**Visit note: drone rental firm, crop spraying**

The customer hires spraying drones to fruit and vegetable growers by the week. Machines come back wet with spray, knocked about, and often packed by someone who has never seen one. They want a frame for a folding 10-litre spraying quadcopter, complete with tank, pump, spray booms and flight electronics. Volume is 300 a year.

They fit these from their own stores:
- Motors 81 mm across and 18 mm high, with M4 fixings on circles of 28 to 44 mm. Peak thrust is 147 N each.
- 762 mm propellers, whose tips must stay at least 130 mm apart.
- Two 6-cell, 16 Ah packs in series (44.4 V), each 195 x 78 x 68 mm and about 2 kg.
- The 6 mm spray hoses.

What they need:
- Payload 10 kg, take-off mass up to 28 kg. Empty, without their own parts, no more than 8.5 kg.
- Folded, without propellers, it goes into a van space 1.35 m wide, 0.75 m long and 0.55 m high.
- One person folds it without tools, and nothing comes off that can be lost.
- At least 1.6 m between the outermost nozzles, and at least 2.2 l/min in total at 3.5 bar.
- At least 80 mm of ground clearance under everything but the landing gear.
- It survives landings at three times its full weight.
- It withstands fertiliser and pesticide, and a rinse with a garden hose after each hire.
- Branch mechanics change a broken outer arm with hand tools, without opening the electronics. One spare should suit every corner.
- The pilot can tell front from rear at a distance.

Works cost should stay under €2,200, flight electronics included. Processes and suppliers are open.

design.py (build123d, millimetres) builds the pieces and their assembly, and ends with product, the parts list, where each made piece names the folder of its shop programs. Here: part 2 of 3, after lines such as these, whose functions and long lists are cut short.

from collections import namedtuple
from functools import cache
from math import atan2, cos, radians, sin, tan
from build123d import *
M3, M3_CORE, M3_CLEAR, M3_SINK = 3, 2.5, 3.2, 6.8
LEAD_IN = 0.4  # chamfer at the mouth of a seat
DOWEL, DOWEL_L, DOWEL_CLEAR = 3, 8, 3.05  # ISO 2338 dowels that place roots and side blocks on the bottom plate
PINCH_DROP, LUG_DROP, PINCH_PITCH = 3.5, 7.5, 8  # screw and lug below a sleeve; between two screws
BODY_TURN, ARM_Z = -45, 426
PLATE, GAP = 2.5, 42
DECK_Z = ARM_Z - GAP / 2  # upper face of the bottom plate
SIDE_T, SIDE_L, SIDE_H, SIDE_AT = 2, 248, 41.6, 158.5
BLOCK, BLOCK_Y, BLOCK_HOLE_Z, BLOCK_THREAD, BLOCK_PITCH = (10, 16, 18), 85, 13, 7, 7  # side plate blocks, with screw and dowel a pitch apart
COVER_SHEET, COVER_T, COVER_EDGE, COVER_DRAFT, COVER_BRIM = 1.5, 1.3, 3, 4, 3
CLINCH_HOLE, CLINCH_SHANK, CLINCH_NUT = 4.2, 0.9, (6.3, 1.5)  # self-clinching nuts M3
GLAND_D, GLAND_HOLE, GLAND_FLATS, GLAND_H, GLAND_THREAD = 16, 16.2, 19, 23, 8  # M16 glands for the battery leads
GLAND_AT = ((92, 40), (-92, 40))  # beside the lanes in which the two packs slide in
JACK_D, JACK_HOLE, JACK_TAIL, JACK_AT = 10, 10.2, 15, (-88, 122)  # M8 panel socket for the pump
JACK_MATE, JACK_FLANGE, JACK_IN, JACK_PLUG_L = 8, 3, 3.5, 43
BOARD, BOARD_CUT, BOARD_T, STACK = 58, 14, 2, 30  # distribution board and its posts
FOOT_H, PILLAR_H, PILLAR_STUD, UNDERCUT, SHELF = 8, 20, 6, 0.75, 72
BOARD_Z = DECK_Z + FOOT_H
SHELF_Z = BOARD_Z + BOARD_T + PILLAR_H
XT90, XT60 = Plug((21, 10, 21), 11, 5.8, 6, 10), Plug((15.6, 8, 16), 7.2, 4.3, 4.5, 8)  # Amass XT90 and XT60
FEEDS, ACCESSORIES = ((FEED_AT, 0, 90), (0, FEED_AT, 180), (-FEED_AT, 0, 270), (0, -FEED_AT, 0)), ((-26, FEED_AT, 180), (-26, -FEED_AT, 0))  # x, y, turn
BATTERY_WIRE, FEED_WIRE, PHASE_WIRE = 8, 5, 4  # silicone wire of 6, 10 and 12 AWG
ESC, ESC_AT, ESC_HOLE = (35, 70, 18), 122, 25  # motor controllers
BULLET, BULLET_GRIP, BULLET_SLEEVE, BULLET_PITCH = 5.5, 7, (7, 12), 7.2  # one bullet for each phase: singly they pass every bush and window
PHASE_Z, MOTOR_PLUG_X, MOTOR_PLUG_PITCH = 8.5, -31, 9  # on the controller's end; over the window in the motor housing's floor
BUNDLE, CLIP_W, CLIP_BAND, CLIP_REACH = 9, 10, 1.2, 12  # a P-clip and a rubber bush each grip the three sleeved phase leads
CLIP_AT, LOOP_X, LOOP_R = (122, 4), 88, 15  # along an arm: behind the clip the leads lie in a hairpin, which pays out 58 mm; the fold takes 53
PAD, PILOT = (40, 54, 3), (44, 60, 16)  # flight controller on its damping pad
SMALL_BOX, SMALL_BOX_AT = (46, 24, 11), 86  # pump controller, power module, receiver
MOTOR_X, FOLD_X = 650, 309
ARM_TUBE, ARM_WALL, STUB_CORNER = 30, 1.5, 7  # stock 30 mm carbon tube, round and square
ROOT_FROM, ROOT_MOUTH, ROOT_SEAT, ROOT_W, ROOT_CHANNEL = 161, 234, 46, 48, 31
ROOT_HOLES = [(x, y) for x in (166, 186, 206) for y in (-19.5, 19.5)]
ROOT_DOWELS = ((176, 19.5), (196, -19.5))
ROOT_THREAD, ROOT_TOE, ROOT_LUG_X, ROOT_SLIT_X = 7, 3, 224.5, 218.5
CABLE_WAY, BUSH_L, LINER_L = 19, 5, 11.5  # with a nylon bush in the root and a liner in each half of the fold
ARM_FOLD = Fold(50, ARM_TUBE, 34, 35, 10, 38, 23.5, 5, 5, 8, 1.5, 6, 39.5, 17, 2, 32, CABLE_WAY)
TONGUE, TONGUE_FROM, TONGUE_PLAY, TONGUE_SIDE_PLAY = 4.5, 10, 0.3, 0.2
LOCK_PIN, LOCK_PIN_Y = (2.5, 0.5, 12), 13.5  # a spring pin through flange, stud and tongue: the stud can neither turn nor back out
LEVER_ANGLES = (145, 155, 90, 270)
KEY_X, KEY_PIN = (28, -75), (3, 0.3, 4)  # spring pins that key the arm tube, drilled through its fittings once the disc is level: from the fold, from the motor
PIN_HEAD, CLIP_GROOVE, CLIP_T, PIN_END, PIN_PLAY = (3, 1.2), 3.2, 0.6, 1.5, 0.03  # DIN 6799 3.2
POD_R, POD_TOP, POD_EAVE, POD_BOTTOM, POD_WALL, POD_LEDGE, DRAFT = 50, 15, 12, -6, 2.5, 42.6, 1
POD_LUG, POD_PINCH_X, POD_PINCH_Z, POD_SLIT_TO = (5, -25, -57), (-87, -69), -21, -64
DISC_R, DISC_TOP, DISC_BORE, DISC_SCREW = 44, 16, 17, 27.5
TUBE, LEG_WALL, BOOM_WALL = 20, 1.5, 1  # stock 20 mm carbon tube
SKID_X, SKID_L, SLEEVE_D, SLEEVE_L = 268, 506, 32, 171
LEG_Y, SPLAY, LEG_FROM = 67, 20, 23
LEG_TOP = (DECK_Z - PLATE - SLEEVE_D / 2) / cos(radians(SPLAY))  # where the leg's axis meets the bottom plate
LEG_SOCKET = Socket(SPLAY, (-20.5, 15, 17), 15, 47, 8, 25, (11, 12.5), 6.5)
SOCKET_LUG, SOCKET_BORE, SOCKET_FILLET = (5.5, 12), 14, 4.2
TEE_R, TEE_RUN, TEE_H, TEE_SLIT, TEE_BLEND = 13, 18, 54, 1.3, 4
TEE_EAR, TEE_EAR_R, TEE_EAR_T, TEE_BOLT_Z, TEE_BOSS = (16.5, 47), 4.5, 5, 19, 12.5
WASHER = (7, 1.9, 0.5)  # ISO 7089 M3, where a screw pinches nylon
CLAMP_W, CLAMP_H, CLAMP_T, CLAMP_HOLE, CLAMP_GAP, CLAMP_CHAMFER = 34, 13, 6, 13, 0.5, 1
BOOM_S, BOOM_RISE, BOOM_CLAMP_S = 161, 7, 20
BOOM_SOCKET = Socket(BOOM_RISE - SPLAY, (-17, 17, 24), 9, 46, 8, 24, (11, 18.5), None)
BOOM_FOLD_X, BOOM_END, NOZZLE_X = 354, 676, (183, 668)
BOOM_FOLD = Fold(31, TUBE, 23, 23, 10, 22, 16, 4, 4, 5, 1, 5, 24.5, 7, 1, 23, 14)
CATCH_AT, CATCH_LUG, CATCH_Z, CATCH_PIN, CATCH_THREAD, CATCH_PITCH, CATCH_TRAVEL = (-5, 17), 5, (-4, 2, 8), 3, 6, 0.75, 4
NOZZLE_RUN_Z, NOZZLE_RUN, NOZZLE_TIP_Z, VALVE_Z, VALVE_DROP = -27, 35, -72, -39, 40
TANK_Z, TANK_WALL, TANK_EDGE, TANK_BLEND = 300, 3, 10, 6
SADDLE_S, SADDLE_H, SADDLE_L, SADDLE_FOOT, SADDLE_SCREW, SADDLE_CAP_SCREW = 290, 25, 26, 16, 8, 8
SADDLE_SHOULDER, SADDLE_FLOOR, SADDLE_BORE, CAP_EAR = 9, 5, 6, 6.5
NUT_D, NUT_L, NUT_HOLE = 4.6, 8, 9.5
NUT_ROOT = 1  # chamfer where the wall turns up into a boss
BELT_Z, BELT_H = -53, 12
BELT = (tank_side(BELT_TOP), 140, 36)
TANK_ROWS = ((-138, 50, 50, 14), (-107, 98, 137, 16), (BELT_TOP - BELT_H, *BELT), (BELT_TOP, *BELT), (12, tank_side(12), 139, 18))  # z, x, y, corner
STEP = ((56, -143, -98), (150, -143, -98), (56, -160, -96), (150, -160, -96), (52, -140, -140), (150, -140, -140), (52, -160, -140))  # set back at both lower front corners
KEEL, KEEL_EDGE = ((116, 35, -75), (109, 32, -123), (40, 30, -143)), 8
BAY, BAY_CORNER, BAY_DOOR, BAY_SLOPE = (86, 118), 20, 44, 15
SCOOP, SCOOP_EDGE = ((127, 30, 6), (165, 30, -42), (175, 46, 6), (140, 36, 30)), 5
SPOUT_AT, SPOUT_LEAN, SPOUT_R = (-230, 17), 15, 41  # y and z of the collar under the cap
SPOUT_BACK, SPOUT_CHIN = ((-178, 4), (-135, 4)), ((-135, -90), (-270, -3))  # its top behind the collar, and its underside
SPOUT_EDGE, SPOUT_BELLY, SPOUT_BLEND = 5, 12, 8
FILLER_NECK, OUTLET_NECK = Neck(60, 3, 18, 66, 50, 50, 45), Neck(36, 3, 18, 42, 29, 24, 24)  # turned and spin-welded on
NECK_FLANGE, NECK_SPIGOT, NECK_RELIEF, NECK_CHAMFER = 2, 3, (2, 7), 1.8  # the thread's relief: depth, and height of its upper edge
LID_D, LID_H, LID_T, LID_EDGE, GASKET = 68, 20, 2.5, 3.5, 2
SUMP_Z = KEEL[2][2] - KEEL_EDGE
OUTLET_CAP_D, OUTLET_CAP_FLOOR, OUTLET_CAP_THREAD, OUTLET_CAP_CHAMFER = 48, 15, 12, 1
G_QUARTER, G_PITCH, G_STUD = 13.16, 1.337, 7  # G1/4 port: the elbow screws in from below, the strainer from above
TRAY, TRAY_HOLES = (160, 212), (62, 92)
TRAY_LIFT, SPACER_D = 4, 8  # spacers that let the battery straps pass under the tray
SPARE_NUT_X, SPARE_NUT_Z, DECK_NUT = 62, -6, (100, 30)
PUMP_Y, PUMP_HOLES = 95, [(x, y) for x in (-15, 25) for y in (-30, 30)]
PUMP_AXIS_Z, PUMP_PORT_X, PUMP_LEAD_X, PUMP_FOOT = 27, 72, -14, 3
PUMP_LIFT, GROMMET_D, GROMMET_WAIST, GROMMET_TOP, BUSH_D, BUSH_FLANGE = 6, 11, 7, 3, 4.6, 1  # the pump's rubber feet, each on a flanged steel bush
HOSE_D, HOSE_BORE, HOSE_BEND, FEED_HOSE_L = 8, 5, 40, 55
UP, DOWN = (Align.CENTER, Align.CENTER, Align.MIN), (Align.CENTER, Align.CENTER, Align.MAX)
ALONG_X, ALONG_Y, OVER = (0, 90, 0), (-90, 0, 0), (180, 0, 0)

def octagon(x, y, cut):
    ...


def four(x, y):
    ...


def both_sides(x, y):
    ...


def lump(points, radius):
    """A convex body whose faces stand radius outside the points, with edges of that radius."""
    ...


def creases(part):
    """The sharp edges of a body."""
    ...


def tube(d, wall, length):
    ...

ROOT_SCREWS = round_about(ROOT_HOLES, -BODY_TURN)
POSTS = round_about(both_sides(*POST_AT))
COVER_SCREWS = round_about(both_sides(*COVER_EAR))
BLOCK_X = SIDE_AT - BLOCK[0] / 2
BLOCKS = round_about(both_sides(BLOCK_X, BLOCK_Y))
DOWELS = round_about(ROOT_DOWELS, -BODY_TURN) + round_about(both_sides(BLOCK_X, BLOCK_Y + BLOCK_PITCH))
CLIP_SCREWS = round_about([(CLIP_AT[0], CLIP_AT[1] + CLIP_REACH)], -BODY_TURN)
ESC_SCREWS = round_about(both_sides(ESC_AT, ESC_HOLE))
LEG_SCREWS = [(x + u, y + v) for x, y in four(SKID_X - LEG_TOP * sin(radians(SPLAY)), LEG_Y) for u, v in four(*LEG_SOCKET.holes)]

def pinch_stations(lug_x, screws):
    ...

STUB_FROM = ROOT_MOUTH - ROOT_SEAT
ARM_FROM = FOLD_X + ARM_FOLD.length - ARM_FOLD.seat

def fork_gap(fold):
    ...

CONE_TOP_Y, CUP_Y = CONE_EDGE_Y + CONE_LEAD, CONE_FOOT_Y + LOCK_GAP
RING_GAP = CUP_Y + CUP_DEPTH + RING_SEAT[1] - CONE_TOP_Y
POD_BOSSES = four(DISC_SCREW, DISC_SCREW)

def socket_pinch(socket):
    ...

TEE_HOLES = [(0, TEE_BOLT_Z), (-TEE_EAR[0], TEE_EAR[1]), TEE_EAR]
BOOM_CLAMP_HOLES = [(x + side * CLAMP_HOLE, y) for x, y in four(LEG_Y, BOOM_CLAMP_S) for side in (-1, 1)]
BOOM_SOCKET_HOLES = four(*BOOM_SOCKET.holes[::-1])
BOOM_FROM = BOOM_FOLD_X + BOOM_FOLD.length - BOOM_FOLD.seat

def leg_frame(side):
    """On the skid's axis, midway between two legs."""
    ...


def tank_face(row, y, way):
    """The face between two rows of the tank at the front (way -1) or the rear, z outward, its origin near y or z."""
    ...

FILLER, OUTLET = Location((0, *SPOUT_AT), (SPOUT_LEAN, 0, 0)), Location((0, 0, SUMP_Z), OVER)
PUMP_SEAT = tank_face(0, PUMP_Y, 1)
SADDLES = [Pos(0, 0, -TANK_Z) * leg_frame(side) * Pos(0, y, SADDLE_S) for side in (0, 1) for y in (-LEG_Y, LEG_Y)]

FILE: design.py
SADDLE_NUTS = [at * Location((-SADDLE_H, 0, z), ALONG_X) for at in SADDLES for z in (-SADDLE_SCREW, SADDLE_SCREW)]
TRAY_NUTS = [Pos(x, y) for x, y in four(*TRAY_HOLES)]
PUMP_NUTS = [PUMP_SEAT * Pos(x, y) for x, y in PUMP_HOLES]
SPARE_NUTS = [*(tank_face(3, SPARE_NUT_Z, -1) * Pos(x, 0) for x in (-SPARE_NUT_X, SPARE_NUT_X)), *(Pos(x, y) for x, y in four(*DECK_NUT))]
BELT_NUTS = [Rot(0, 0, turn) * Location((BELT[0] + TANK_EDGE, y, BELT_Z), ALONG_X) for turn in (0, 180) for y in (-LEG_Y, LEG_Y)]
TANK_NUTS = SADDLE_NUTS + TRAY_NUTS + PUMP_NUTS + SPARE_NUTS + BELT_NUTS


def on_collar(y, z=0):
    """Y and z in the tank of a point on the filler's middle plane."""
    return tuple((FILLER * Pos(0, y, z)).position)[1:]


def spout(wall):
    """Round in front and flat at the sides, with a sloping underside."""
    with BuildPart() as part:
        with BuildSketch(Plane(FILLER).offset(10)):
            with Locations((0, 2 * SPOUT_R)):
                SlotCenterToCenter(4 * SPOUT_R, 2 * (SPOUT_R - wall), rotation=90)
        extrude(amount=-4 * SPOUT_R)
        with BuildSketch(Plane.YZ) as side:
            Polygon(*SPOUT_CHIN[::-1], *SPOUT_BACK[::-1], on_collar(SPOUT_R + 2), on_collar(-SPOUT_R - 4), align=None)
            fillet([side.vertices().sort_by_distance(corner)[0] for corner in (SPOUT_BACK[0], on_collar(SPOUT_R + 2))], SPOUT_EDGE + 3)
            if wall:
                offset(amount=-wall, kind=Kind.INTERSECTION)
        extrude(amount=SPOUT_R + 1, both=True, mode=Mode.INTERSECT)
        root = SPOUT_BACK[1][0] - wall - 1
        belly = part.faces().filter_by(GeomType.PLANE).sort_by(lambda face: face.normal_at().Z)[0]
        fillet(belly.edges().filter_by(lambda e: e.center().Y < root), SPOUT_BELLY - wall)
        fillet([e for e in creases(part.part) if e.center().Y < root], SPOUT_EDGE - wall)
    return part.part


@cache
def tank_body(wall=0):
    """The tank as a solid: its outside, or with wall the room inside."""
    grow = wall * tan(radians(45 - BAY_SLOPE / 2))
    with BuildPart() as bay:
        with BuildSketch(Plane.XY.offset(-wall)) as plan:
            Rectangle(2 * (BAY[0] + grow), 2 * (BAY[1] + grow))
            Rectangle(400, 2 * (BAY_DOOR + grow))
            fillet(plan.vertices().filter_by(lambda v: abs(v.Y) > BAY[1] - 1), BAY_CORNER + grow)
            fillet(plan.vertices().filter_by(lambda v: abs(v.Y) < BAY_DOOR + 5 and abs(v.X) < BAY[0] + 5), 16 - grow)
        extrude(amount=30, taper=-BAY_SLOPE)
        fillet(bay.faces().sort_by(Axis.Z)[0].edges().filter_by(lambda e: abs(e.center().X) < 199), 4 + wall)
    with BuildPart() as tank:
        add(lump([(*corner, z) for z, x, y, cut in TANK_ROWS for corner in octagon(x, y, cut)], TANK_EDGE - wall))
        add(bay.part, mode=Mode.SUBTRACT)
        fillet(creases(tank.part), TANK_BLEND - wall)
        for side in (-1, 1):
            add(lump([(side * x, y, z) for x, y, z in STEP], TANK_BLEND + wall), mode=Mode.SUBTRACT)
        fillet(creases(tank.part), TANK_BLEND - wall)
        for side in (-1, 1):
            add(lump([(side * x, way * y, z) for x, y, z in SCOOP for way in (-1, 1)], SCOOP_EDGE + wall), mode=Mode.SUBTRACT)
        fillet(creases(tank.part), SCOOP_EDGE - wall)
        add(lump([(*corner, z) for x, y, z in KEEL for corner in four(x, y)], KEEL_EDGE - wall))
        fillet(creases(tank.part), KEEL_EDGE + wall)
        add(spout(wall))
        fillet(creases(tank.part), SPOUT_BLEND + wall)
    return tank.part


def tank_nut_hole():
    """What a pull pin of the mould leaves for an insert, below z = 0."""
    with BuildPart() as hole:
        Cylinder(NUT_D / 2, NUT_HOLE, align=DOWN)
        chamfer(hole.faces().sort_by(Axis.Z)[0].edges(), LEAD_IN)
    return hole.part


def make_tank():
    r = NUT_D / 2 + TANK_WALL
    with BuildPart() as boss:  # the wall as it grows round a pull pin
        Cylinder(r, NUT_HOLE + TANK_WALL, align=DOWN)
        fillet(boss.faces().sort_by(Axis.Z)[0].edges(), TANK_WALL)
        with Locations((0, 0, -TANK_WALL / 2)):
            Cone(r, r + NUT_ROOT + TANK_WALL / 2, NUT_ROOT + TANK_WALL / 2, align=DOWN)
    with BuildPart() as room:
        add(tank_body(TANK_WALL))
        with Locations(*TANK_NUTS):
            add(boss.part, mode=Mode.SUBTRACT)
    with BuildPart() as tank:
        add(tank_body())
        add(room.part, mode=Mode.SUBTRACT)
        for at, neck in ((FILLER, FILLER_NECK), (OUTLET, OUTLET_NECK)):
            with Locations(at):
                Cylinder(neck.hole / 2, 2 * TANK_WALL + 2, mode=Mode.SUBTRACT)
        with Locations(*TANK_NUTS):
            add(tank_nut_hole(), mode=Mode.SUBTRACT)
    return tank.part


def neck_profile(neck):
    """Radius and z of a neck, from its tip down the outside and up the bore; z = 0 is the tank's wall."""
    r, (depth, relief), spigot = neck.d / 2, NECK_RELIEF, neck.hole / 2 - 0.1
    return [(r - NECK_CHAMFER, neck.height), (r, neck.height - NECK_CHAMFER), (r, relief), (r - depth, relief), (r - depth, NECK_FLANGE), (neck.flange / 2, NECK_FLANGE), (neck.flange / 2, 0),
            (spigot, 0), (spigot, -NECK_SPIGOT), (neck.throat / 2, -NECK_SPIGOT), (neck.throat / 2, 0), (neck.mouth / 2, 5), (neck.mouth / 2, neck.height)]


def tank_neck(neck):
    with BuildPart() as part:
        with BuildSketch(Plane.XZ):
            Polygon(*neck_profile(neck), align=None)
        revolve(axis=Axis.Z)
    return part.part


def make_filler_neck():
    return tank_neck(FILLER_NECK)


def make_outlet_neck():
    return tank_neck(OUTLET_NECK)


LID_Z = FILLER_NECK.height + 0.8 * GASKET + LID_T - LID_H  # the gasket is squeezed by a fifth
VENT = 6  # hole for the valve that lets air in and keeps the liquid from sloshing out


def make_filler_cap():
    with BuildPart() as lid:
        Cylinder(LID_D / 2, LID_H, align=UP)
        fillet(lid.faces().sort_by(Axis.Z)[-1].edges(), LID_EDGE)
        Cylinder(FILLER_NECK.d / 2, LID_H - LID_T, align=UP, mode=Mode.SUBTRACT)
        Hole(VENT / 2)
    return lid.part


def make_filler_gasket():
    return tube(FILLER_NECK.d - 0.4, 6, GASKET)


OUTLET_CAP_H = OUTLET_CAP_FLOOR + 0.8 * GASKET + OUTLET_CAP_THREAD
OUTLET_CAP_Z = SUMP_Z - OUTLET_NECK.height - 0.8 * GASKET - OUTLET_CAP_FLOOR
STRAINER_D, STRAINER_L, STRAINER_HEX = 20, 34, 4


def make_outlet_cap():
    with BuildPart() as cap:
        Cylinder(OUTLET_CAP_D / 2, OUTLET_CAP_H, align=UP)
        chamfer(cap.edges().filter_by(GeomType.CIRCLE), OUTLET_CAP_CHAMFER)
        with Locations((0, 0, OUTLET_CAP_FLOOR)):
            Cylinder(OUTLET_NECK.d / 2, OUTLET_CAP_H, align=UP, mode=Mode.SUBTRACT)
        Hole(G_QUARTER / 2)
    return cap.part


def make_outlet_gasket():
    return tube(OUTLET_NECK.d - 0.4, 6, GASKET)


def make_tank_saddle():
    with BuildPart() as saddle:
        with BuildSketch() as outline:
            half = [(-CLAMP_GAP, CLAMP_W / 2), (-SADDLE_SHOULDER, CLAMP_W / 2), (-SADDLE_SHOULDER - 7, SADDLE_FOOT / 2), (-SADDLE_H, SADDLE_FOOT / 2)]
            Polygon(*half, *((x, -y) for x, y in half[::-1]), align=None)
            fillet(outline.vertices().filter_by(lambda v: abs(v.X + SADDLE_SHOULDER + 7) < 0.01), 6)
            Circle(TUBE / 2, mode=Mode.SUBTRACT)
        extrude(amount=SADDLE_L / 2, both=True)
        with Locations(*(Location((0, 0, z), ALONG_X) for z in (-SADDLE_SCREW, SADDLE_SCREW))):
            CounterBoreHole(M3_CLEAR / 2, SADDLE_BORE / 2, SADDLE_H - SADDLE_FLOOR)
        with Locations(*(Location((0, y, z), ALONG_X) for y, z in four(CLAMP_HOLE, SADDLE_CAP_SCREW))):
            Hole(M3 / 2)
    return saddle.part


def make_saddle_cap():
    with BuildPart() as cap:
        with BuildSketch() as outline:
            with Locations((CLAMP_GAP, 0)):
                Rectangle(CAP_EAR - CLAMP_GAP, CLAMP_W, align=(Align.MIN, Align.CENTER))
            with Locations((CLAMP_GAP, 0)):
                Rectangle(CLAMP_H - CLAMP_GAP - 0.5, 2 * CLAMP_HOLE - 6, align=(Align.MIN, Align.CENTER))
            chamfer(outline.vertices().group_by(Axis.X)[-1], 4)
            Circle(TUBE / 2, mode=Mode.SUBTRACT)
        extrude(amount=SADDLE_L / 2, both=True)
        with Locations(*(Location((0, y, z), ALONG_X) for y, z in four(CLAMP_HOLE, SADDLE_CAP_SCREW))):
            Hole(M3_CLEAR / 2)
    return cap.part


def make_battery_tray():
    with BuildPart() as tray:
        with BuildSketch():
            RectangleRounded(*TRAY, 4)
            for side in (-1, 1):
                with Locations((side * 36, 0)), GridLocations(0, 16, 1, 9):
                    SlotOverall(52, 6, rotation=side * 25, mode=Mode.SUBTRACT)
            with Locations(*four(TRAY[0] / 2 - 5.5, 35), *four(TRAY[0] / 2 - 12.5, 35), (0, -35), (0, 35)):
                SlotOverall(28, 3.5, rotation=90, mode=Mode.SUBTRACT)  # for the battery straps
        extrude(amount=PLATE)
        with Locations((0, 0, PLATE)), Locations(*four(*TRAY_HOLES)):
            CounterSinkHole(M3_CLEAR / 2, M3_SINK / 2, counter_sink_angle=90)
    return tray.part


# ---------------------------------------------------------------- bought parts
def screw(kind, d, length):
    """ISO 4762 cap, ISO 7380 button or ISO 10642 countersunk screw."""
    key = {"cap": 2.5, "button": 2, "sunk": 2}[kind]
    head, top = {"cap": (5.5, 3), "button": (1.9 * d, 0.55 * d), "sunk": (6.72, 0)}[kind]
    with BuildPart() as part:
        Cylinder(d / 2, length, align=DOWN)
        if kind == "cap":
            Cylinder(head / 2, top, align=UP)
            chamfer(part.faces().sort_by(Axis.Z)[-1].edges(), 0.3)
        elif kind == "button":
            with BuildSketch(Plane.XZ):
                with BuildLine():
                    Polyline((0.4 * d, top), (0, top), (0, 0), (head / 2, 0), (head / 2, 0.08 * d))
                    RadiusArc((head / 2, 0.08 * d), (0.4 * d, top), -1.1 * d)
                make_face()
            revolve(axis=Axis.Z)
        else:
            Cone(d / 2, head / 2, (head - d) / 2, align=DOWN)
        with BuildSketch(Plane.XY.offset(top)):
            RegularPolygon(key / 2, 6, major_radius=False)
        extrude(amount=-0.4 * d, mode=Mode.SUBTRACT)
    return part.part


def make_locknut():
    with BuildPart() as nut:  # ISO 10511 M3
        with BuildSketch():
            RegularPolygon(5.5 / 2, 6, major_radius=False)
        extrude(amount=2.4)
        with Locations((0, 0, 2.4)):
            Cone(2.6, 2.2, 1.6, align=UP)
        Hole(M3 / 2)
    return nut.part


def make_clinch_nut():
    with BuildPart() as nut:
        Cylinder(CLINCH_NUT[0] / 2, CLINCH_NUT[1], align=UP)
        Cylinder(CLINCH_HOLE / 2, CLINCH_SHANK, align=DOWN)
        Hole(M3 / 2)
    return nut.part


def make_dowel():
    with BuildPart() as dowel:
        Cylinder(DOWEL / 2, DOWEL_L, align=UP)
        chamfer(dowel.edges().filter_by(GeomType.CIRCLE), 0.3)
    return dowel.part


def make_lock_pin():
    with BuildPart() as pin:  # ISO 8752
        add(tube(*LOCK_PIN))
        chamfer(pin.edges().filter_by(GeomType.CIRCLE).group_by(SortBy.RADIUS)[-1], LOCK_PIN[1] / 2)
        Box(0.3, LOCK_PIN[0], LOCK_PIN[2], align=(Align.CENTER, Align.MIN, Align.MIN), mode=Mode.SUBTRACT)
    return pin.part


def make_insert(d, length):
    with BuildPart() as insert:
        Cylinder(d / 2, length, align=DOWN)
        Hole(M3 / 2)
    return insert.part


def make_e_clip():
    with BuildPart() as clip:  # DIN 6799 3.2
        with BuildSketch():
            Circle(3.5)
            Circle(CLIP_GROOVE / 2, mode=Mode.SUBTRACT)
            Polygon((0, 1.35), (0, -1.35), (1, -1.35), (4, -1.8), (4, 1.8), (1, 1.35), align=None, mode=Mode.SUBTRACT)
        extrude(amount=CLIP_T)
    return clip.part


def standoff(length, stud):
    """M3, 5.5 across flats: tapped right through, or with an undercut stud."""
    with BuildPart() as part:
        Cylinder(0.59 * 5.5, length, align=UP)
        chamfer(part.edges().filter_by(GeomType.CIRCLE), 0.08 * 5.5)
        with BuildSketch():
            RegularPolygon(5.5 / 2, 6, major_radius=False, rotation=30)
        extrude(amount=length, mode=Mode.INTERSECT)
        with Locations((0, 0, length)):
            Cylinder(M3 / 2, stud or length, align=DOWN, mode=Mode.SUBTRACT)
        if stud:
            Cylinder(M3 / 2 - 0.65 * 0.5, UNDERCUT, align=DOWN)
            with Locations((0, 0, -UNDERCUT)):
                Cylinder(M3 / 2, stud - UNDERCUT, align=DOWN)
            chamfer(part.edges().group_by(Axis.Z)[0], 0.3)
    return part.part


def panel_nut(d, flats, height):
    with BuildPart() as nut:
        with BuildSketch():
            RegularPolygon(flats / 2, 6, major_radius=False)
            Circle(d / 2, mode=Mode.SUBTRACT)
        extrude(amount=height)
    return nut.part


def make_gland():
    with BuildPart() as gland:
        Cylinder(GLAND_FLATS / 2 - 0.3, GLAND_H, align=UP)
        fillet(gland.faces().sort_by(Axis.Z)[-1].edges(), 4)
        with BuildSketch(Plane.XY, Plane.XY.offset(9)):
            RegularPolygon(GLAND_FLATS / 2, 6, major_radius=False)
        extrude(amount=5.5)
        Cylinder(GLAND_D / 2, GLAND_THREAD, align=DOWN)
        Hole(BATTERY_WIRE / 2 + 0.25)
    return gland.part


def make_pump_socket():
    with BuildPart() as socket:
        Cylinder(13 / 2, JACK_FLANGE, align=UP)
        Cylinder(JACK_D / 2, 12, align=DOWN)
        Cylinder(2.7, JACK_TAIL, align=DOWN)
        with Locations((0, 0, -JACK_IN)):
            Cylinder(JACK_MATE / 2, JACK_IN + JACK_FLANGE, align=UP, mode=Mode.SUBTRACT)
    return socket.part


def make_pump_plug():
    with BuildPart() as plug:
        with BuildSketch(Plane.XZ):
            ring = JACK_IN + JACK_FLANGE
            Polygon((0, 0), (JACK_MATE / 2, 0), (JACK_MATE / 2, ring), (5, ring), (5, 11), (6.25, 12), (6.25, 36), (4, JACK_PLUG_L), (0, JACK_PLUG_L), align=None)
        revolve(axis=Axis.Z)
    return plug.part


def make_vent_valve():
    with BuildPart() as valve:
        with BuildSketch(Plane.XZ):
            neck = VENT / 2 + 0.15
            Polygon((1.5, 0.6), (4.2, 0.6), (4.5, 0), (neck, 0), (neck, -LID_T), (3.7, -LID_T), (2.5, -LID_T - 2), (0.6, -10), (0, -10), (0, -9), (1.5, -4), align=None)
        revolve(axis=Axis.Z)
    return valve.part


def make_cable_bush(length=BUSH_L, bore=CABLE_WAY - 2.4):
    with BuildPart() as bush:
        Cylinder(CABLE_WAY / 2 + 2, 1.5, align=UP)
        Cylinder(CABLE_WAY / 2 + 0.15, length, align=DOWN)
        Hole(bore / 2)
        fillet(bush.faces().sort_by(Axis.Z)[-1].edges(), 0.8)
    return bush.part


CLIP_Z = BUNDLE / 2 + CLIP_BAND


def make_lead_clip():
    """A P-clip, drawn shut; the leads run along x."""
    with BuildPart() as clip:
        with BuildSketch(Plane.YZ):
            Rectangle(CLIP_REACH + CLIP_W / 2, 2 * CLIP_BAND, align=Align.MIN)
            with Locations((0, CLIP_Z)):
                Circle(CLIP_Z)
                Circle(BUNDLE / 2, mode=Mode.SUBTRACT)
        extrude(amount=CLIP_W / 2, both=True)
        fillet(clip.edges().filter_by(Axis.Z).group_by(Axis.Y)[-1], 4)
        with Locations((0, CLIP_REACH)):
            Hole(M3_CLEAR / 2)
    return clip.part


def make_tube_plug(wall):
    with BuildPart() as plug:
        Cylinder(TUBE / 2, 3, align=UP)
        fillet(plug.faces().sort_by(Axis.Z)[-1].edges(), 1.2)
        Cylinder(TUBE / 2 - wall - 1.2, 11, align=DOWN)
        with Locations(*((0, 0, -2.4 * k) for k in range(1, 5))):
            Cylinder(TUBE / 2 - wall + 0.25, 0.9, align=UP)  # ribs, which the tube folds over
        Cylinder(TUBE / 2 - wall - 2.4, 11, align=DOWN, mode=Mode.SUBTRACT)
    return plug.part


def make_catch_body():
    with BuildPart() as body:
        Cylinder(CATCH_THREAD / 2, CATCH_Z[2] - CATCH_Z[1], align=DOWN)
        with BuildSketch():
            RegularPolygon(4, 6, major_radius=False)
        extrude(amount=2.5)
        Cylinder(2.75, 6, align=UP)
        Hole(CATCH_PIN / 2 + 0.02)
    return body.part


def make_catch_pin():
    with BuildPart() as pin:
        with Locations((0, 0, 6)):
            Cylinder(5, 4, align=UP)
            fillet(pin.edges().filter_by(GeomType.CIRCLE), 1.2)
            Cylinder(CATCH_PIN / 2, 6 + CATCH_Z[2] - CATCH_Z[1] + CATCH_TRAVEL, align=DOWN)
        chamfer(pin.faces().sort_by(Axis.Z)[0].edges(), LEAD_IN)
    return pin.part


VALVE = Location((0, 0, VALVE_Z), (0, -90 - VALVE_DROP, 0))
NOZZLE_SCREW, NOZZLE_EAR = (0, 17.5, 4.5), 7.5


def nozzle_body(through):
    """Anti-drip nozzle body with a hinged clamp for 20 mm tube along x; the hose comes from -x."""
    with BuildPart() as body:
        Cylinder(14, 16, rotation=ALONG_X)
        with Locations((0, -15, 0)):
            Cylinder(4.5, 16, rotation=ALONG_X)
        with Locations((0, 16, 0)):
            Box(12, 11, 2 * NOZZLE_SCREW[2])
            Box(12, 11, NOZZLE_EAR, align=DOWN)
        with Locations((0, 0, 12)):
            Box(10, 11, 5, align=UP)
        with Locations((0, 0, -11)):
            Box(15, 16, 18, align=DOWN)
        with Locations((0, 0, NOZZLE_RUN_Z + 3)):
            Cylinder(9, NOZZLE_RUN_Z + 11 - NOZZLE_TIP_Z, align=DOWN)
        with Locations((0, 0, NOZZLE_TIP_Z + 3)):
            Cylinder(10, 3, align=UP)
        with Locations(Location((-NOZZLE_RUN, 0, NOZZLE_RUN_Z), ALONG_X)):
            Cylinder(5.5, 2 * NOZZLE_RUN if through else NOZZLE_RUN + 16, align=UP)
        with Locations(VALVE):
            Cylinder(8.5, 28, align=UP)
            with Locations((0, 0, 24)):
                Cylinder(11, 14, align=UP)
        Cylinder(TUBE / 2, 16, rotation=ALONG_X, mode=Mode.SUBTRACT)
        Box(16, 25, 1, align=(Align.CENTER, Align.MIN, Align.CENTER), mode=Mode.SUBTRACT)
        with Locations((0, 0, 17)):
            Cylinder(2.5, 4, align=DOWN, mode=Mode.SUBTRACT)
        with Locations(NOZZLE_SCREW):
            Cylinder(M3_CLEAR / 2, NOZZLE_SCREW[2], align=DOWN, mode=Mode.SUBTRACT)
            Cylinder(M3 / 2, NOZZLE_SCREW[2] + NOZZLE_EAR, align=DOWN, mode=Mode.SUBTRACT)
        with Locations(Location((-NOZZLE_RUN, 0, NOZZLE_RUN_Z), ALONG_X)):
            Cylinder(3, 2 * NOZZLE_RUN if through else NOZZLE_RUN + 4, align=UP, mode=Mode.SUBTRACT)
        with Locations((0, 0, NOZZLE_RUN_Z)):
            Cylinder(2.5, 60, align=DOWN, mode=Mode.SUBTRACT)
    return body.part


def make_valve_cap():
    with BuildPart() as cap:
        Cylinder(13, 12, align=UP)
        with PolarLocations(13, 6):
            Cylinder(1.8, 12, align=UP)
        Cylinder(7, 22, align=UP)
        chamfer(cap.faces().sort_by(Axis.Z)[-1].edges(), 1)
        Cylinder(11, 8, align=UP, mode=Mode.SUBTRACT)
    return cap.part


def make_nozzle_cap():
    with BuildPart() as cap:
        with BuildSketch(Plane.XZ):
            Polygon((0, 0), (13.5, 0), (14.5, -1), (14.5, -9), (11, -14), (10, -21), (0, -21), align=None)
        revolve(axis=Axis.Z)
        with BuildSketch(Plane.YZ):
            Polygon((-15, -6), (-17, -21), (17, -21), (15, -6), align=None)
        extrude(amount=1.5, both=True)
        with PolarLocations(11.4, 12):
            Cylinder(1.3, 3, align=DOWN, mode=Mode.SUBTRACT)
        Cylinder(9, 8, align=DOWN, mode=Mode.SUBTRACT)
        Cylinder(2.5, 18, align=DOWN, mode=Mode.SUBTRACT)
        with Locations((0, 0, -21)):
            Box(8, 1.2, 3, align=UP, mode=Mode.SUBTRACT)  # the fan slot
    return cap.part


def make_fitting():
    with BuildPart() as fitting:
        with BuildSketch():
            RegularPolygon(5.5, 6, major_radius=False)
        extrude(amount=4)
        Cylinder(5.3, 9.5, align=UP)
        Cylinder(3, 5, align=DOWN)
        Hole(1.5)
        with Locations((0, 0, 1)):
            Cylinder(3.1, 9, align=UP, mode=Mode.SUBTRACT)
        with Locations((0, 0, 6.5)):
            Cylinder(4, 3, align=UP, mode=Mode.SUBTRACT)
    return fitting.part


def make_fitting_collar():
    with BuildPart() as collar:
        with Locations((0, 0, 6.5)):
            Cylinder(4, 7, align=UP)
        with Locations((0, 0, 10.5)):
            Cylinder(5.5, 3, align=UP)
        Hole(3.1)
    return collar.part


ELBOW_Z, ELBOW_REACH, ELBOW_STOP = 15.5, 23.5, 5


def make_elbow_stud():
    with BuildPart() as stud:
        with BuildSketch():
            RegularPolygon(8, 6, major_radius=False)
        extrude(amount=5.5)
        Cylinder(G_QUARTER / 2, G_STUD, align=DOWN)
        Hole(2.8)
    return stud.part


def make_elbow_body():
    with BuildPart() as body:
        with Locations((0, 0, 5.5)):
            Cylinder(7.2, ELBOW_Z - 5.5, align=UP)
        with Locations(Location((-7.5, 0, ELBOW_Z), ALONG_X)):
            Cylinder(7.5, ELBOW_REACH + 7.5, align=UP)
            with Locations((0, 0, 4)):
                Cylinder(2.9, ELBOW_REACH, align=UP, mode=Mode.SUBTRACT)
        with Locations(Location((ELBOW_STOP, 0, ELBOW_Z), ALONG_X)):
            Cylinder(HOSE_D / 2, ELBOW_REACH, align=UP, mode=Mode.SUBTRACT)
        Cylinder(2.8, ELBOW_Z, align=UP, mode=Mode.SUBTRACT)
    return body.part


def make_strainer():
    with BuildPart() as strainer:
        with BuildSketch():
            RegularPolygon(17 / 2, 6, major_radius=False)
        extrude(amount=STRAINER_HEX)
        Cylinder(G_QUARTER / 2, G_STUD, align=DOWN)
        Hole(4)
        with Locations((0, 0, STRAINER_HEX)):
            Cylinder(STRAINER_D / 2, STRAINER_L - STRAINER_HEX, align=UP)
            Cylinder(4, 2, mode=Mode.SUBTRACT)
        with Locations((0, 0, STRAINER_HEX + 1)):
            Cylinder(STRAINER_D / 2 - 0.5, STRAINER_L - STRAINER_HEX - 2, align=UP, mode=Mode.SUBTRACT)
        with Locations((0, 0, 19)), PolarLocations(STRAINER_D / 2, 12):
            Box(3, 1, 26, mode=Mode.SUBTRACT)  # the mesh
    return strainer.part


PORT_FROM, PORT_TO = 22, 38  # floor and mouth of the pump's push-in ports


def pump_rotor(play):
    with BuildPart() as rotor:
        with Locations(Location((-28, 0, PUMP_AXIS_Z), ALONG_X)):
            Cylinder(2.5 + play / 10, 90, align=UP)
            with Locations((0, 0, 10 - play)):
                Cylinder(12 + play, 45 + 2 * play, align=UP)
            with Locations((0 if play else 1.5, 0, 76 - play)):
                Cylinder(7 + 4 * play, 8 + 2 * play, align=UP)  # the eccentric that works the diaphragm
    return rotor.part


def make_pump():
    with BuildPart() as pump:
        with BuildSketch(), Locations((5, 0)):
            RectangleRounded(56, 76, 6)
        extrude(amount=PUMP_FOOT)
        with Locations((5, 0, 0)):
            Box(50, 24, 12, align=UP)
        with Locations(Location((-35, 0, PUMP_AXIS_Z), ALONG_X)):
            Cylinder(21, 80, align=UP)
        with BuildSketch(Plane.YZ.offset(45)), Locations((0, PUMP_AXIS_Z)):
            RectangleRounded(50, 50, 10)
        extrude(amount=43)
        with BuildSketch(Plane.YZ.offset(88)), Locations((0, PUMP_AXIS_Z)):
            RegularPolygon(7, 6, major_radius=False)
        extrude(amount=6)  # cap of the bypass valve
        with Locations(Location((PUMP_PORT_X, 0, PUMP_AXIS_Z), ALONG_Y)):
            Cylinder(7, 2 * PORT_TO)
            Cylinder(HOSE_BORE / 2, 2 * PORT_TO, mode=Mode.SUBTRACT)
            with Locations((0, 0, PORT_FROM), Location((0, 0, -PORT_FROM), OVER)):
                Cylinder(HOSE_D / 2, PORT_TO - PORT_FROM, align=UP, mode=Mode.SUBTRACT)
        add(pump_rotor(0.5), mode=Mode.SUBTRACT)
        with Locations(Location((PUMP_LEAD_X, 0, PUMP_AXIS_Z), ALONG_Y)):
            Cylinder(2.5, 22, align=UP, mode=Mode.SUBTRACT)
        with Locations(*PUMP_HOLES):
            Hole(GROMMET_WAIST / 2)
    return pump.part


GROMMET_H = PUMP_LIFT + PUMP_FOOT + GROMMET_TOP


def make_pump_grommet():
    with BuildPart() as grommet:
        add(tube(GROMMET_D, (GROMMET_D - BUSH_D) / 2, GROMMET_H))
        with Locations((0, 0, PUMP_LIFT)):
            add(tube(GROMMET_D, (GROMMET_D - GROMMET_WAIST) / 2, PUMP_FOOT), mode=Mode.SUBTRACT)
    return grommet.part


def make_pump_bush():
    with BuildPart() as bush:
        Cylinder(BUSH_D / 2, GROMMET_H, align=UP)
        with Locations((0, 0, GROMMET_H)):
            Cylinder(GROMMET_D / 2, BUSH_FLANGE, align=UP)
        Hole(M3_CLEAR / 2)
    return bush.part


PUMP = PUMP_SEAT * Pos(0, 0, PUMP_LIFT)
ELBOW = Location((0, 0, OUTLET_CAP_Z), (0, 180, 0))


def point(at, x=0, y=0, z=0):
    return tuple((at * Pos(x, y, z)).position)


def heading(at, x=0, y=0, z=1):
    return tuple(round(v, 6) for v in Vector(point(at, x, y, z)) - at.position)


def make_suction_hose():
    start, corner = (point(ELBOW, x, 0, ELBOW_Z) for x in (ELBOW_STOP, PUMP_PORT_X))
    with BuildPart() as hose:
        with BuildLine():
            FilletPolyline(start, corner, point(PUMP, PUMP_PORT_X, -PORT_FROM, PUMP_AXIS_Z), radius=HOSE_BEND)
        with BuildSketch(Plane(start, z_dir=heading(ELBOW, 1, 0, 0))):
            Circle(HOSE_D / 2)
            Circle(HOSE_BORE / 2, mode=Mode.SUBTRACT)
        sweep()
    return hose.part


def make_hose_tee():
    """Push-in tee: the 8 mm feed comes from -z and ends on z = 0; the 6 mm boom hoses leave along x."""
    with BuildPart() as tee:
        with Locations((0, 0, -16)):
            Cylinder(7, 24, align=UP)
        with Locations(Location((0, 0, 8), ALONG_X)):
            Cylinder(7.2, 44)
            Cylinder(3, 44, mode=Mode.SUBTRACT)
        Cylinder(HOSE_D / 2, 16, align=DOWN, mode=Mode.SUBTRACT)
        Cylinder(HOSE_BORE / 2, 8, align=UP, mode=Mode.SUBTRACT)
    return tee.part


def case(size, edge=2):
    with BuildPart() as box:
        with BuildSketch():
            RectangleRounded(*size[:2], edge)
        extrude(amount=size[2])
    return box.part


PHASES = (-BULLET_PITCH, 0, BULLET_PITCH)
PHASE_SOCKETS = [Location((x, -ESC[1] / 2, PHASE_Z), (90, 0, 0)) for x in PHASES]


def make_phase_plug():
    with BuildPart() as plug:
        Cylinder(BULLET_SLEEVE[0] / 2, BULLET_SLEEVE[1], align=UP)
        Cylinder(BULLET / 2 + 0.02, BULLET_GRIP, align=DOWN)
        chamfer(plug.faces().sort_by(Axis.Z)[0].edges(), LEAD_IN)
    return plug.part


def make_motor_plug():
    with BuildPart() as socket:
        Cylinder(BULLET_SLEEVE[0] / 2, BULLET_SLEEVE[1] + BULLET_GRIP, align=UP)
        with Locations((0, 0, BULLET_SLEEVE[1])):
            Cylinder(BULLET / 2, BULLET_GRIP, align=UP, mode=Mode.SUBTRACT)
    return socket.part

def make_motor_controller():
    with BuildPart() as esc:
        add(case(ESC))
        with Locations((0, 0, ESC[2])), GridLocations(4, 0, 8, 1):
            Box(2.2, ESC[1], 4, align=DOWN, mode=Mode.SUBTRACT)  # cooling fins
        with Locations(*(Location((0, y, 0), OVER) for y in (-ESC_HOLE, ESC_HOLE))):
            Cylinder(M3 / 2, 7, align=DOWN, mode=Mode.SUBTRACT)
        with Locations(*PHASE_SOCKETS):
            Hole(BULLET / 2, BULLET_GRIP)
    return esc.part


def make_flight_controller():
    with BuildPart() as pilot:
        add(case(PILOT, 4))
        chamfer(pilot.faces().sort_by(Axis.Z)[-1].edges(), 1.5)
        with Locations((0, -PILOT[1] / 2, PILOT[2] / 2), (0, PILOT[1] / 2, PILOT[2] / 2)), GridLocations(8, 0, 4, 1):
            Box(6, 2, 8, mode=Mode.SUBTRACT)  # keyed signal sockets
    return pilot.part


def xt_outline(kind, inset):
    with BuildSketch() as outline:
        Rectangle(kind.body[0] - 2 * inset, kind.body[1] - 2 * inset)
        chamfer(outline.vertices().group_by(Axis.X)[0], 2.2 - inset / 2)  # the key, on the minus side
    return outline.sketch


def xt_socket(kind):
    with BuildPart() as socket:
        extrude(xt_outline(kind, 0), amount=kind.body[2] - kind.grip)
        extrude(xt_outline(kind, 1), amount=kind.body[2])
        with GridLocations(kind.pitch, 0, 2, 1):
            Cylinder(kind.pin / 2, BOARD_T + 2, align=DOWN)
    return socket.part


def xt_plug(kind):
    with BuildPart() as plug:
        extrude(xt_outline(kind, 0), amount=kind.body[2])
        extrude(xt_outline(kind, 1.02), amount=kind.grip, mode=Mode.SUBTRACT)
    return plug.part


def make_battery_plug():
    with BuildPart() as plug:
        Cylinder(6.5, 14, align=DOWN)
        with Locations((0, 0, -14)):
            Cylinder(8, 32, align=DOWN)
        with Locations((0, 0, -46)):
            Cylinder(5, 20, align=UP, mode=Mode.SUBTRACT)
    return plug.part


# ---------------------------------------------------------------- where the copies stand
BODY = Rot(0, 0, BODY_TURN)
BOTTOM, DECK, TOP = (BODY * Pos(0, 0, z) for z in (DECK_Z - PLATE, DECK_Z, DECK_Z + GAP))
SIDES = [DECK * Rot(0, 0, 90 * k) for k in range(4)]
ARMS = [Rot(0, 0, 90 * k) * Pos(0, 0, ARM_Z) for k in range(4)]  # two black, then two red
FOLDS = [arm * Pos(FOLD_X, 0, 0) for arm in ARMS]
PODS = [arm * Pos(MOTOR_X, 0, 0) for arm in ARMS]
LOCKS = [fold * Location((0, CUP_Y, 0), ALONG_Y) * Rot(0, 0, -angle) for fold, angle in zip(FOLDS, LEVER_ANGLES)]
SKIDS = [BODY * leg_frame(side) for side in (0, 1)]
LEGS = [skid * Pos(0, y, 0) for skid in SKIDS for y in (-LEG_Y, LEG_Y)]
FACING_X = Plane.YZ.location  # a flat piece's x along y, its thickness along x
TEES = [leg * FACING_X for leg in LEGS]
BOOM_PLATES = [skid * Pos(CLAMP_H, 0, BOOM_S) * FACING_X for skid in SKIDS]
BOOMS = [skid * Pos(CLAMP_H + PLATE, 0, BOOM_S) * Rot(0, SPLAY - BOOM_RISE, 0) for skid in SKIDS]
BOOM_FOLDS = [boom * Pos(BOOM_FOLD_X, 0, 0) for boom in BOOMS]
NOZZLES = [boom * Pos(x, 0, 0) for x in NOZZLE_X for boom in BOOMS]  # the inner two, then the end ones
TANK = BODY * Pos(0, 0, TANK_Z)
LEAD_ENDS = ((92, 164, 292), (-104, 164, 292))  # red, black
FLIP = Rot(*OVER)


def on(frames, points, z=0, turn=Location()):
    return [frame * Pos(x, y, z) * turn for frame in frames for x, y in points]


def pinch_screws(frames, fold, lug_x):
    return on(frames, [(x, fold.lug) for x in pinch_stations(lug_x, fold.screws)], -fold.sleeve / 2 - PINCH_DROP, Rot(*ALONG_Y))


def hinge_washers(frames, fold):
    return [frame * Pos(0, -fold.hinge, way * (fold.middle + fork_gap(fold)) / 2 - fold.washer / 2) for frame in frames for way in (1, -1)]


def socket_screws(frames, socket):
    x, z = socket_pinch(socket)
    return on(frames, [(x, SOCKET_LUG[0])], z, Rot(*ALONG_Y))


def red_and_black(name, places):
    return {f"Black {name}": places[:2], f"Red {name}": places[2:]}


LEG_SOCKETS = [leg * Pos(0, 0, LEG_TOP) for leg in LEGS]
BOOM_SOCKETS = [boom * Rot(0, -90, 0) for boom in BOOMS]
FITTINGS = [nozzle * Location((way * NOZZLE_RUN, 0, NOZZLE_RUN_Z), (0, 90 * way, 0)) for k, nozzle in enumerate(NOZZLES) for way in ((-1, 1) if k < 2 else (-1,))]
CATCHES = on(BOOM_FOLDS, [CATCH_AT], CATCH_Z[2])
POWER_SOCKETS, ACCESSORY_SOCKETS = ([BODY * Pos(x, y, BOARD_Z + BOARD_T) * Rot(0, 0, turn) for x, y, turn in places] for places in (FEEDS, ACCESSORIES))
FEEDING = SIDES[1:] + SIDES[:1]  # the side whose controller feeds each arm
POD_EAR, MOTOR_PLUG_Z = POD_LUG[0] + 0.07, POD_BOTTOM + POD_WALL + BULLET_SLEEVE[0] / 2

AT = {
    "Bottom plate": [BOTTOM],
    "Top plate": [TOP],
    "Side plate": [side * Pos(SIDE_AT, 0, GAP / 2) * FACING_X for side in SIDES],
    "Side block": [side * Rot(0, 0, turn) * Pos(way * BLOCK_X, BLOCK_Y + BLOCK_PITCH / 2) for side in SIDES for way, turn in ((-1, 180), (1, 0))],
    "Dowel": on([BOTTOM], DOWELS),
    "Post": on([DECK], POSTS),
    "Cover": [TOP * Pos(0, 0, PLATE)],
    "Top screw": on([TOP], ROOT_SCREWS + POSTS, PLATE),
    "Bottom screw": on([BOTTOM], ROOT_SCREWS + POSTS + BLOCKS + ESC_SCREWS, 0, FLIP),
    "Side screw": on(SIDES, both_sides(SIDE_AT + SIDE_T, BLOCK_Y), BLOCK_HOLE_Z, Rot(*ALONG_X)),
    "Cover nut": on([TOP], COVER_SCREWS, 0, FLIP),
    "Cover screw": on([TOP], COVER_SCREWS, PLATE + COVER_T),
    "Gland": on([BOTTOM], GLAND_AT, 0, FLIP),
    "Gland nut": on([DECK], GLAND_AT),
    "Pump socket": on([BOTTOM], [JACK_AT], 0, FLIP),
    "Pump socket nut": on([DECK], [JACK_AT]),
    "Pump plug": on([BOTTOM], [JACK_AT], JACK_IN, FLIP),
    "Board foot": on([DECK], four(STACK, STACK)),
    "Foot screw": on([BOTTOM], four(STACK, STACK), 0, FLIP),
    "Distribution board": [BODY * Pos(0, 0, BOARD_Z)],
    "Power socket": POWER_SOCKETS,
    "Power plug": [at * Pos(0, 0, XT90.body[2] - XT90.grip) for at in POWER_SOCKETS],
    "Accessory socket": ACCESSORY_SOCKETS,
    "Accessory plug": [at * Pos(0, 0, XT60.body[2] - XT60.grip) for at in ACCESSORY_SOCKETS],
    "Shelf pillar": on([BODY], four(STACK, STACK), BOARD_Z + BOARD_T),
    "Shelf": [BODY * Pos(0, 0, SHELF_Z)],
    "Shelf screw": on([BODY], four(STACK, STACK), SHELF_Z + PLATE),
    "Damping pad": [BODY * Pos(0, 0, SHELF_Z + PLATE)],
    "Flight controller": [BODY * Pos(0, 0, SHELF_Z + PLATE + PAD[2])],
    "Motor controller": on(SIDES, [(ESC_AT, 0)]),
    "Phase plug": [side * Pos(ESC_AT, 0, 0) * socket for side in FEEDING for socket in PHASE_SOCKETS],
    "Lead clip": on(ARMS, [CLIP_AT], -GAP / 2),
    "Lead clip nut": on([BOTTOM], CLIP_SCREWS, 0, FLIP),
    "Lead clip screw": on([DECK], CLIP_SCREWS, 2 * CLIP_BAND),
    "Pump controller": [DECK * Pos(0, SMALL_BOX_AT, 0)],
    "Power module": [DECK * Pos(0, -SMALL_BOX_AT, 0)],
    "Receiver": [BODY * Pos(0, 0, SHELF_Z + PLATE + PAD[2] + PILOT[2]) * Rot(0, 0, 90)],  # under the plastic cover, where no plate screens it
    "Red battery plug": [BODY * Pos(*LEAD_ENDS[0])],
    "Black battery plug": [BODY * Pos(*LEAD_ENDS[1])],
    **red_and_black("root", ARMS),
    **red_and_black("fold inner", FOLDS),
    **red_and_black("fold outer", FOLDS),
    **red_and_black("lock nut", LOCKS),
    **red_and_black("motor housing", PODS),
    "Cable bush": on(ARMS, [(ROOT_FROM, 0)], 0, Rot(0, -90, 0)),
    "Stub liner": on(FOLDS, [(ARM_FOLD.seat - ARM_FOLD.length, 0)], 0, Rot(0, -90, 0)),
    "Arm liner": on(FOLDS, [(ARM_FOLD.length - ARM_FOLD.seat, 0)], 0, Rot(*ALONG_X)),
    "Stub tube": on(ARMS, [(STUB_FROM, 0)]),
    "Arm tube": on(ARMS, [(ARM_FROM, 0)]),
    "Root pinch screw": pinch_screws(ARMS, ARM_FOLD, ROOT_LUG_X),
    "Stub pinch screw": pinch_screws(FOLDS, ARM_FOLD, -ARM_FOLD.lug_x),
    "Arm pinch screw": pinch_screws(FOLDS, ARM_FOLD, ARM_FOLD.lug_x),
    "Arm pin": on(FOLDS, [(0, -ARM_FOLD.hinge)], ARM_FOLD.sleeve / 2),
    "Arm washer": hinge_washers(FOLDS, ARM_FOLD),
    "Arm clip": on(FOLDS, [(0, -ARM_FOLD.hinge)], -ARM_FOLD.sleeve / 2 - 0.05 - CLIP_T, Rot(0, 0, 90)),
    "Lock screw": on(FOLDS, [(0, CONE_TOP_Y)], 0, Rot(*ALONG_Y)),
    "Lock pin": on(FOLDS, [(TONGUE - LOCK_PIN[2], LOCK_PIN_Y)], 0, Rot(*ALONG_X)),
    "Lock ring": on(FOLDS, [(0, CONE_TOP_Y + RING_GAP / 2)], 0, Rot(*ALONG_Y)),
    "Fold key": on(FOLDS, [(KEY_X[0], 0)], ARM_FOLD.sleeve / 2 - KEY_PIN[2]),
    "Housing key": on(PODS, [(KEY_X[1], 0)], ARM_TUBE / 2 - ARM_WALL),
    "Housing washer": [pod * Location((x, way * POD_EAR, POD_PINCH_Z), (-90 * way, 0, 0)) for pod in PODS for x in POD_PINCH_X for way in (-1, 1)],
    "Housing screw": on(PODS, [(x, POD_EAR + WASHER[2]) for x in POD_PINCH_X], POD_PINCH_Z, Rot(*ALONG_Y)),
    "Housing nut": on(PODS, [(x, -POD_EAR - WASHER[2]) for x in POD_PINCH_X], POD_PINCH_Z, Rot(90, 0, 0)),
    "Housing insert": on(PODS, POD_BOSSES, DISC_TOP - PLATE),
    "Motor disc": on(PODS, [(0, 0)], DISC_TOP - PLATE),
    "Disc screw": on(PODS, POD_BOSSES, DISC_TOP - 0.04),
    "Motor plug": on(PODS, [(MOTOR_PLUG_X, way * MOTOR_PLUG_PITCH) for way in (1, 0, -1)], MOTOR_PLUG_Z, FACING_X),
    "Leg socket": LEG_SOCKETS,
    "Leg socket screw": on([DECK], LEG_SCREWS),
    "Leg pinch screw": socket_screws(LEG_SOCKETS, LEG_SOCKET),
    "Leg": on(LEGS, [(0, 0)], LEG_FROM),
    "Tee": TEES,
    "Tee bolt": on(TEES, TEE_HOLES[:1], TEE_BOSS),
    "Tee washer": on(TEES, TEE_HOLES[1:], TEE_EAR_T) + on(TEES, TEE_HOLES[1:], -TEE_EAR_T, FLIP),
    "Tee screw": on(TEES, TEE_HOLES[1:], TEE_EAR_T + WASHER[2]),
    "Tee nut": [tee * Pos(x, y, -TEE_EAR_T - WASHER[2] if x else -TEE_BOSS) * FLIP for tee in TEES for x, y in TEE_HOLES],
    "Skid": on(SKIDS, [(0, -SKID_L / 2)], 0, Rot(*ALONG_Y)),
    "Skid sleeve": [skid * Rot(-90 * way, 0, 0) * Pos(0, 0, LEG_Y + TEE_RUN) for skid in SKIDS for way in (-1, 1)],
    "Skid plug": [skid * Rot(-90 * way, 0, 0) * Pos(0, 0, SKID_L / 2) for skid in SKIDS for way in (-1, 1)],
    "Outer clamp half": [leg * Pos(0, 0, BOOM_S + s) for leg in LEGS for s in (-BOOM_CLAMP_S, BOOM_CLAMP_S)],
    "Inner clamp half": [leg * Pos(0, 0, BOOM_S + s) * Rot(0, 0, 180) for leg in LEGS for s in (-BOOM_CLAMP_S, BOOM_CLAMP_S)],
    "Boom plate": BOOM_PLATES,
    "Clamp screw": on(BOOM_PLATES, BOOM_CLAMP_HOLES, PLATE),
    "Clamp nut": on(BOOM_PLATES, BOOM_CLAMP_HOLES, -2 * CLAMP_H, FLIP),
    "Boom socket": BOOM_SOCKETS,
    "Boom socket screw": on(BOOM_PLATES, BOOM_SOCKET_HOLES, 0, FLIP),
    "Boom root pinch screw": socket_screws(BOOM_SOCKETS, BOOM_SOCKET),
    "Inner boom": on(BOOMS, [(BOOM_SOCKET.floor, 0)], 0, Rot(*ALONG_X)),
    "Outer boom": on(BOOMS, [(BOOM_FROM, 0)], 0, Rot(*ALONG_X)),
    "Boom fold inner": BOOM_FOLDS,
    "Boom fold outer": BOOM_FOLDS,
    "Inner boom pinch screw": pinch_screws(BOOM_FOLDS, BOOM_FOLD, -BOOM_FOLD.lug_x),
    "Outer boom pinch screw": pinch_screws(BOOM_FOLDS, BOOM_FOLD, BOOM_FOLD.lug_x),
    "Boom pin": on(BOOM_FOLDS, [(0, -BOOM_FOLD.hinge)], BOOM_FOLD.sleeve / 2),
    "Boom washer": hinge_washers(BOOM_FOLDS, BOOM_FOLD),
    "Boom clip": on(BOOM_FOLDS, [(0, -BOOM_FOLD.hinge)], -BOOM_FOLD.sleeve / 2 - 0.05 - CLIP_T, Rot(0, 0, 90)),
    "Boom plug": on(BOOMS, [(BOOM_END, 0)], 0, Rot(*ALONG_X)),
    "Catch body": CATCHES,
    "Catch pin": CATCHES,
    "Through nozzle": NOZZLES[:2],
    "End nozzle": NOZZLES[2:],
    "Nozzle screw": [nozzle * Pos(*NOZZLE_SCREW) for nozzle in NOZZLES],
    "Valve cap": [nozzle * VALVE * Pos(0, 0, 30) for nozzle in NOZZLES],
    "Nozzle cap": [nozzle * Pos(0, 0, NOZZLE_TIP_Z) for nozzle in NOZZLES],
    "Hose fitting": FITTINGS,
    "Fitting collar": FITTINGS,
    "Tank": [TANK],
    "Tank nut": [TANK * at for at in TANK_NUTS],
    "Blanking screw": [TANK * at for at in BELT_NUTS],
    "Filler neck": [TANK * FILLER],
    "Filler gasket": [TANK * FILLER * Pos(0, 0, LID_Z + LID_H - LID_T - GASKET)],
    "Filler cap": [TANK * FILLER * Pos(0, 0, LID_Z)],
    "Vent valve": [TANK * FILLER * Pos(0, 0, LID_Z + LID_H)],
    "Outlet neck": [TANK * OUTLET],
    "Outlet cap": [TANK * Pos(0, 0, OUTLET_CAP_Z)],
    "Outlet gasket": [TANK * Pos(0, 0, OUTLET_CAP_Z + OUTLET_CAP_FLOOR)],
    "Strainer": [TANK * Pos(0, 0, OUTLET_CAP_Z + OUTLET_CAP_FLOOR)],
    "Elbow stud": [TANK * ELBOW],
    "Elbow body": [TANK * ELBOW],
    "Suction hose": [TANK],
    "Pump": [TANK * PUMP],
    "Pump rotor": [TANK * PUMP],
    "Pump grommet": [TANK * at for at in PUMP_NUTS],
    "Pump bush": [TANK * at for at in PUMP_NUTS],
    "Pump screw": on([TANK * PUMP_SEAT], PUMP_HOLES, GROMMET_H + BUSH_FLANGE),
    "Feed hose": [TANK * PUMP * Location((PUMP_PORT_X, PORT_FROM, PUMP_AXIS_Z), ALONG_Y)],
    "Hose tee": [TANK * PUMP * Location((PUMP_PORT_X, PORT_FROM + FEED_HOSE_L, PUMP_AXIS_Z), ALONG_Y)],
    "Tank saddle": [TANK * at for at in SADDLES],
    "Saddle screw": [TANK * at * Pos(0, 0, SADDLE_FLOOR) for at in SADDLE_NUTS],
    "Saddle cap": [TANK * at for at in SADDLES],
    "Saddle cap screw": [TANK * at * Location((CAP_EAR, y, z), ALONG_X) for at in SADDLES for y, z in four(CLAMP_HOLE, SADDLE_CAP_SCREW)],
    "Tray spacer": [TANK * at for at in TRAY_NUTS],
    "Battery tray": [TANK * Pos(0, 0, TRAY_LIFT)],
    "Tray screw": [TANK * at * Pos(0, 0, TRAY_LIFT + PLATE - 0.04) for at in TRAY_NUTS],
}


def copies(name, shape):
    return [at * shape for at in AT[name]]


# ---------------------------------------------------------------- what the order and the joins are written with
def names(name, first=1, count=None):
    return [f"{name}-{k}" for k in range(first, first + (count or len(AT[name])))]


def of(name, unit, units):
    """The copies of name that belong to one of several like units."""
    each = len(AT[name]) // units
    return names(name, unit * each + 1, each)


def tinted(name, arm):
    return f"{('Black', 'Red')[arm // 2]} {name}-{arm % 2 + 1}"


def place(copy):
    name, _, k = copy.rpartition("-")
    return AT[name][int(k) - 1]


def put(group, travel=0, way=(0, 0, 1)):
    """Steps that bring copies in along way, which is given in each copy's own axes."""
    steps = {}
    for copy in [group] if isinstance(group, str) else group:
        steps.setdefault(heading(place(copy), *way), []).append(copy)
    return [{"put": batch, "from": list(side), "travel": travel} if travel else {"put": batch} for side, batch in steps.items()]


def brought(group, steps, side, travel):
    return [{"group": group, "steps": steps}, {"put": [f"@{group}"], "from": list(side), "travel": travel}]


def pairs(first, second, how):
    return [[a, b, how] for a, b in zip(first, second, strict=True)]


def male(d, pitch, z0, z1):
    return {"male": True, "d": d, "pitch": pitch, "from": [0, 0, z0], "to": [0, 0, z1]}


def female(d, pitch, z0, z1, x=0, y=0):
    return {"male": False, "d": d, "pitch": pitch, "from": [x, y, z0], "to": [x, y, z1]}


def thread_along(is_male, d, pitch, at, z0, z1):
    return {"male": is_male, "d": d, "pitch": pitch, "from": list(point(at, 0, 0, z0)), "to": list(point(at, 0, 0, z1))}


OUT, IN, SIDEWAYS, BELOW = (1, 0, 0), (-1, 0, 0), (0, 1, 0), (0, 0, -1)


def arm_steps(k):
    mine, outward = lambda name: of(name, k, 4), heading(ARMS[k], *OUT)
    pod = [*put(tinted("motor housing", k)), *put(mine("Housing insert"), 20), *put(mine("Motor plug"), 30, SIDEWAYS), *put(mine("Motor disc"), 20), *put(mine("Disc screw"), 20)]
    lock = [*put(mine("Lock screw")), *put(tinted("lock nut", k), 30, BELOW), *put(mine("Lock ring"), 20, BELOW)]
    return [
        *put(tinted("fold inner", k)), *put(tinted("fold outer", k), 30, OUT), *put(mine("Arm washer"), 20, (0, -1, 0)), *put(mine("Arm pin"), 45), *put(mine("Arm clip"), 15, IN),
        *brought(f"lock {k + 1}", lock, heading(LOCKS[k]), 20), *put(mine("Lock pin"), 60, BELOW), *put(mine("Stub liner") + mine("Arm liner"), 55),
        *put(mine("Stub tube"), 50, IN), *put(mine("Stub pinch screw"), 30), *put(mine("Arm tube"), 50, OUT), *put(mine("Arm pinch screw"), 30),
        *brought(f"motor mount {k + 1}", pod, outward, 50), *put(mine("Housing washer"), 15), *put(mine("Housing screw"), 30), *put(mine("Housing nut"), 20),
        *put(mine("Fold key") + mine("Housing key"), 15),
    ]


def nozzle_steps(k):
    body, fittings = ((names("Through nozzle") + names("End nozzle"))[k], [[1, 2], [3, 4], [5], [6]][k])
    steps = [*put(body), *put(f"Valve cap-{k + 1}", 20), *put(f"Nozzle cap-{k + 1}", 20, BELOW)]
    for n in fittings:
        steps.append({"put": [f"Hose fitting-{n}", f"Fitting collar-{n}"], "from": list(heading(FITTINGS[n - 1])), "travel": 20})
    return steps


def boom_steps(k):
    mine, outward = lambda name: of(name, k, 2), heading(BOOMS[k], *OUT)
    fold = [*put(mine("Boom fold inner")), *put(mine("Boom fold outer"), 30, OUT), *put(mine("Boom washer"), 20, (0, -1, 0)), *put(mine("Boom pin"), 35), *put(mine("Boom clip"), 15, IN),
            {"put": mine("Catch body") + mine("Catch pin"), "from": list(heading(BOOMS[k])), "travel": 25}]
    return [
        *put(mine("Boom plate")), *put(mine("Boom socket"), 20, BELOW), *put(mine("Boom socket screw"), 20),
        *put(mine("Clamp screw"), 45), *put(mine("Outer clamp half"), 35, IN), *put(mine("Inner clamp half"), 25, OUT), *put(mine("Clamp nut"), 15),  # threaded onto their screws, and left slack
        *put(mine("Inner boom"), 50), *put(mine("Boom root pinch screw"), 30),
        *brought(f"inner nozzle {k + 1}", nozzle_steps(k), outward, 230), *put(f"Nozzle screw-{k + 1}", 20),
        *brought(f"boom fold {k + 1}", fold, outward, 40), *put(mine("Inner boom pinch screw"), 25), *put(mine("Outer boom"), 40), *put(mine("Outer boom pinch screw"), 25),
        *brought(f"end nozzle {k + 1}", nozzle_steps(k + 2), outward, 80), *put(f"Nozzle screw-{k + 3}", 20), *put(mine("Boom plug"), 20),
    ]


def tank_steps():
    outlet = [*put("Outlet cap-1"), *put("Outlet gasket-1", 20), *put("Strainer-1", 25), {"put": ["Elbow stud-1", "Elbow body-1"], "from": list(BELOW), "travel": 20}]
    return [
        *put("Tank-1"), *put(["Filler neck-1", "Outlet neck-1"], 20), *put(names("Tank nut"), 20), *put(names("Blanking screw"), 15),
        *put(names("Tank saddle"), 20, OUT), *put(names("Saddle screw"), 40),
        *put(names("Tray spacer"), 10), *put("Battery tray-1", 40), *put(names("Tray screw"), 25), *brought("outlet", outlet, BELOW, 55),
        {"put": ["Pump-1", "Pump rotor-1", *names("Pump grommet"), *names("Pump bush")], "from": list(heading(TANK * PUMP)), "travel": 40}, *put(names("Pump screw"), 55),
        {"put": ["Suction hose-1"], "in_place": "threaded"},  # bent by hand and pushed into both ports
        *put("Feed hose-1", 30), *put("Hose tee-1", 30),
        *brought("lid", [*put("Filler cap-1"), *put("Vent valve-1", 15), *put("Filler gasket-1", 25, BELOW)], heading(TANK * FILLER), 30),
    ]


def deck_steps():
    """What stands on the bottom plate. Each piece is screwed down before the next comes."""
    screws, dowels, above = iter(names("Bottom screw")), iter(names("Dowel")), (0, 0, 1)
    take = lambda group, count: [next(group) for _ in range(count)]
    steps = []
    for k in range(4):
        root = [*put(tinted("root", k)), *put(take(dowels, len(ROOT_DOWELS)), 10, BELOW), *put(f"Cable bush-{k + 1}", 10)]
        steps += [*brought(f"root {k + 1}", root, above, 20), *put(take(screws, len(ROOT_HOLES)), 20)]
    for post in names("Post"):
        steps += [*put(post, 20), *put(next(screws), 20)]
    for k, block in enumerate(names("Side block"), 1):
        steps += [*brought(f"side block {k}", [*put(block), *put(next(dowels), 10, BELOW)], above, 20), *put(next(screws), 20)]
    for controller in names("Motor controller"):
        steps += [*put(controller, 50), *put(take(screws, 2), 20)]
    for foot, foot_screw in zip(names("Board foot"), names("Foot screw")):
        steps += [*put(foot, 20), *put(foot_screw, 20)]
    for k in range(4):
        leg = [*put(f"Leg socket-{k + 1}"), *put(f"Leg-{k + 1}", 50, BELOW), *put(f"Leg pinch screw-{k + 1}", 25)]
        steps += [*brought(f"leg {k + 1}", leg, BELOW, 30), *put(of("Leg socket screw", (k - 1) % 4, 4), 20)]
    return steps
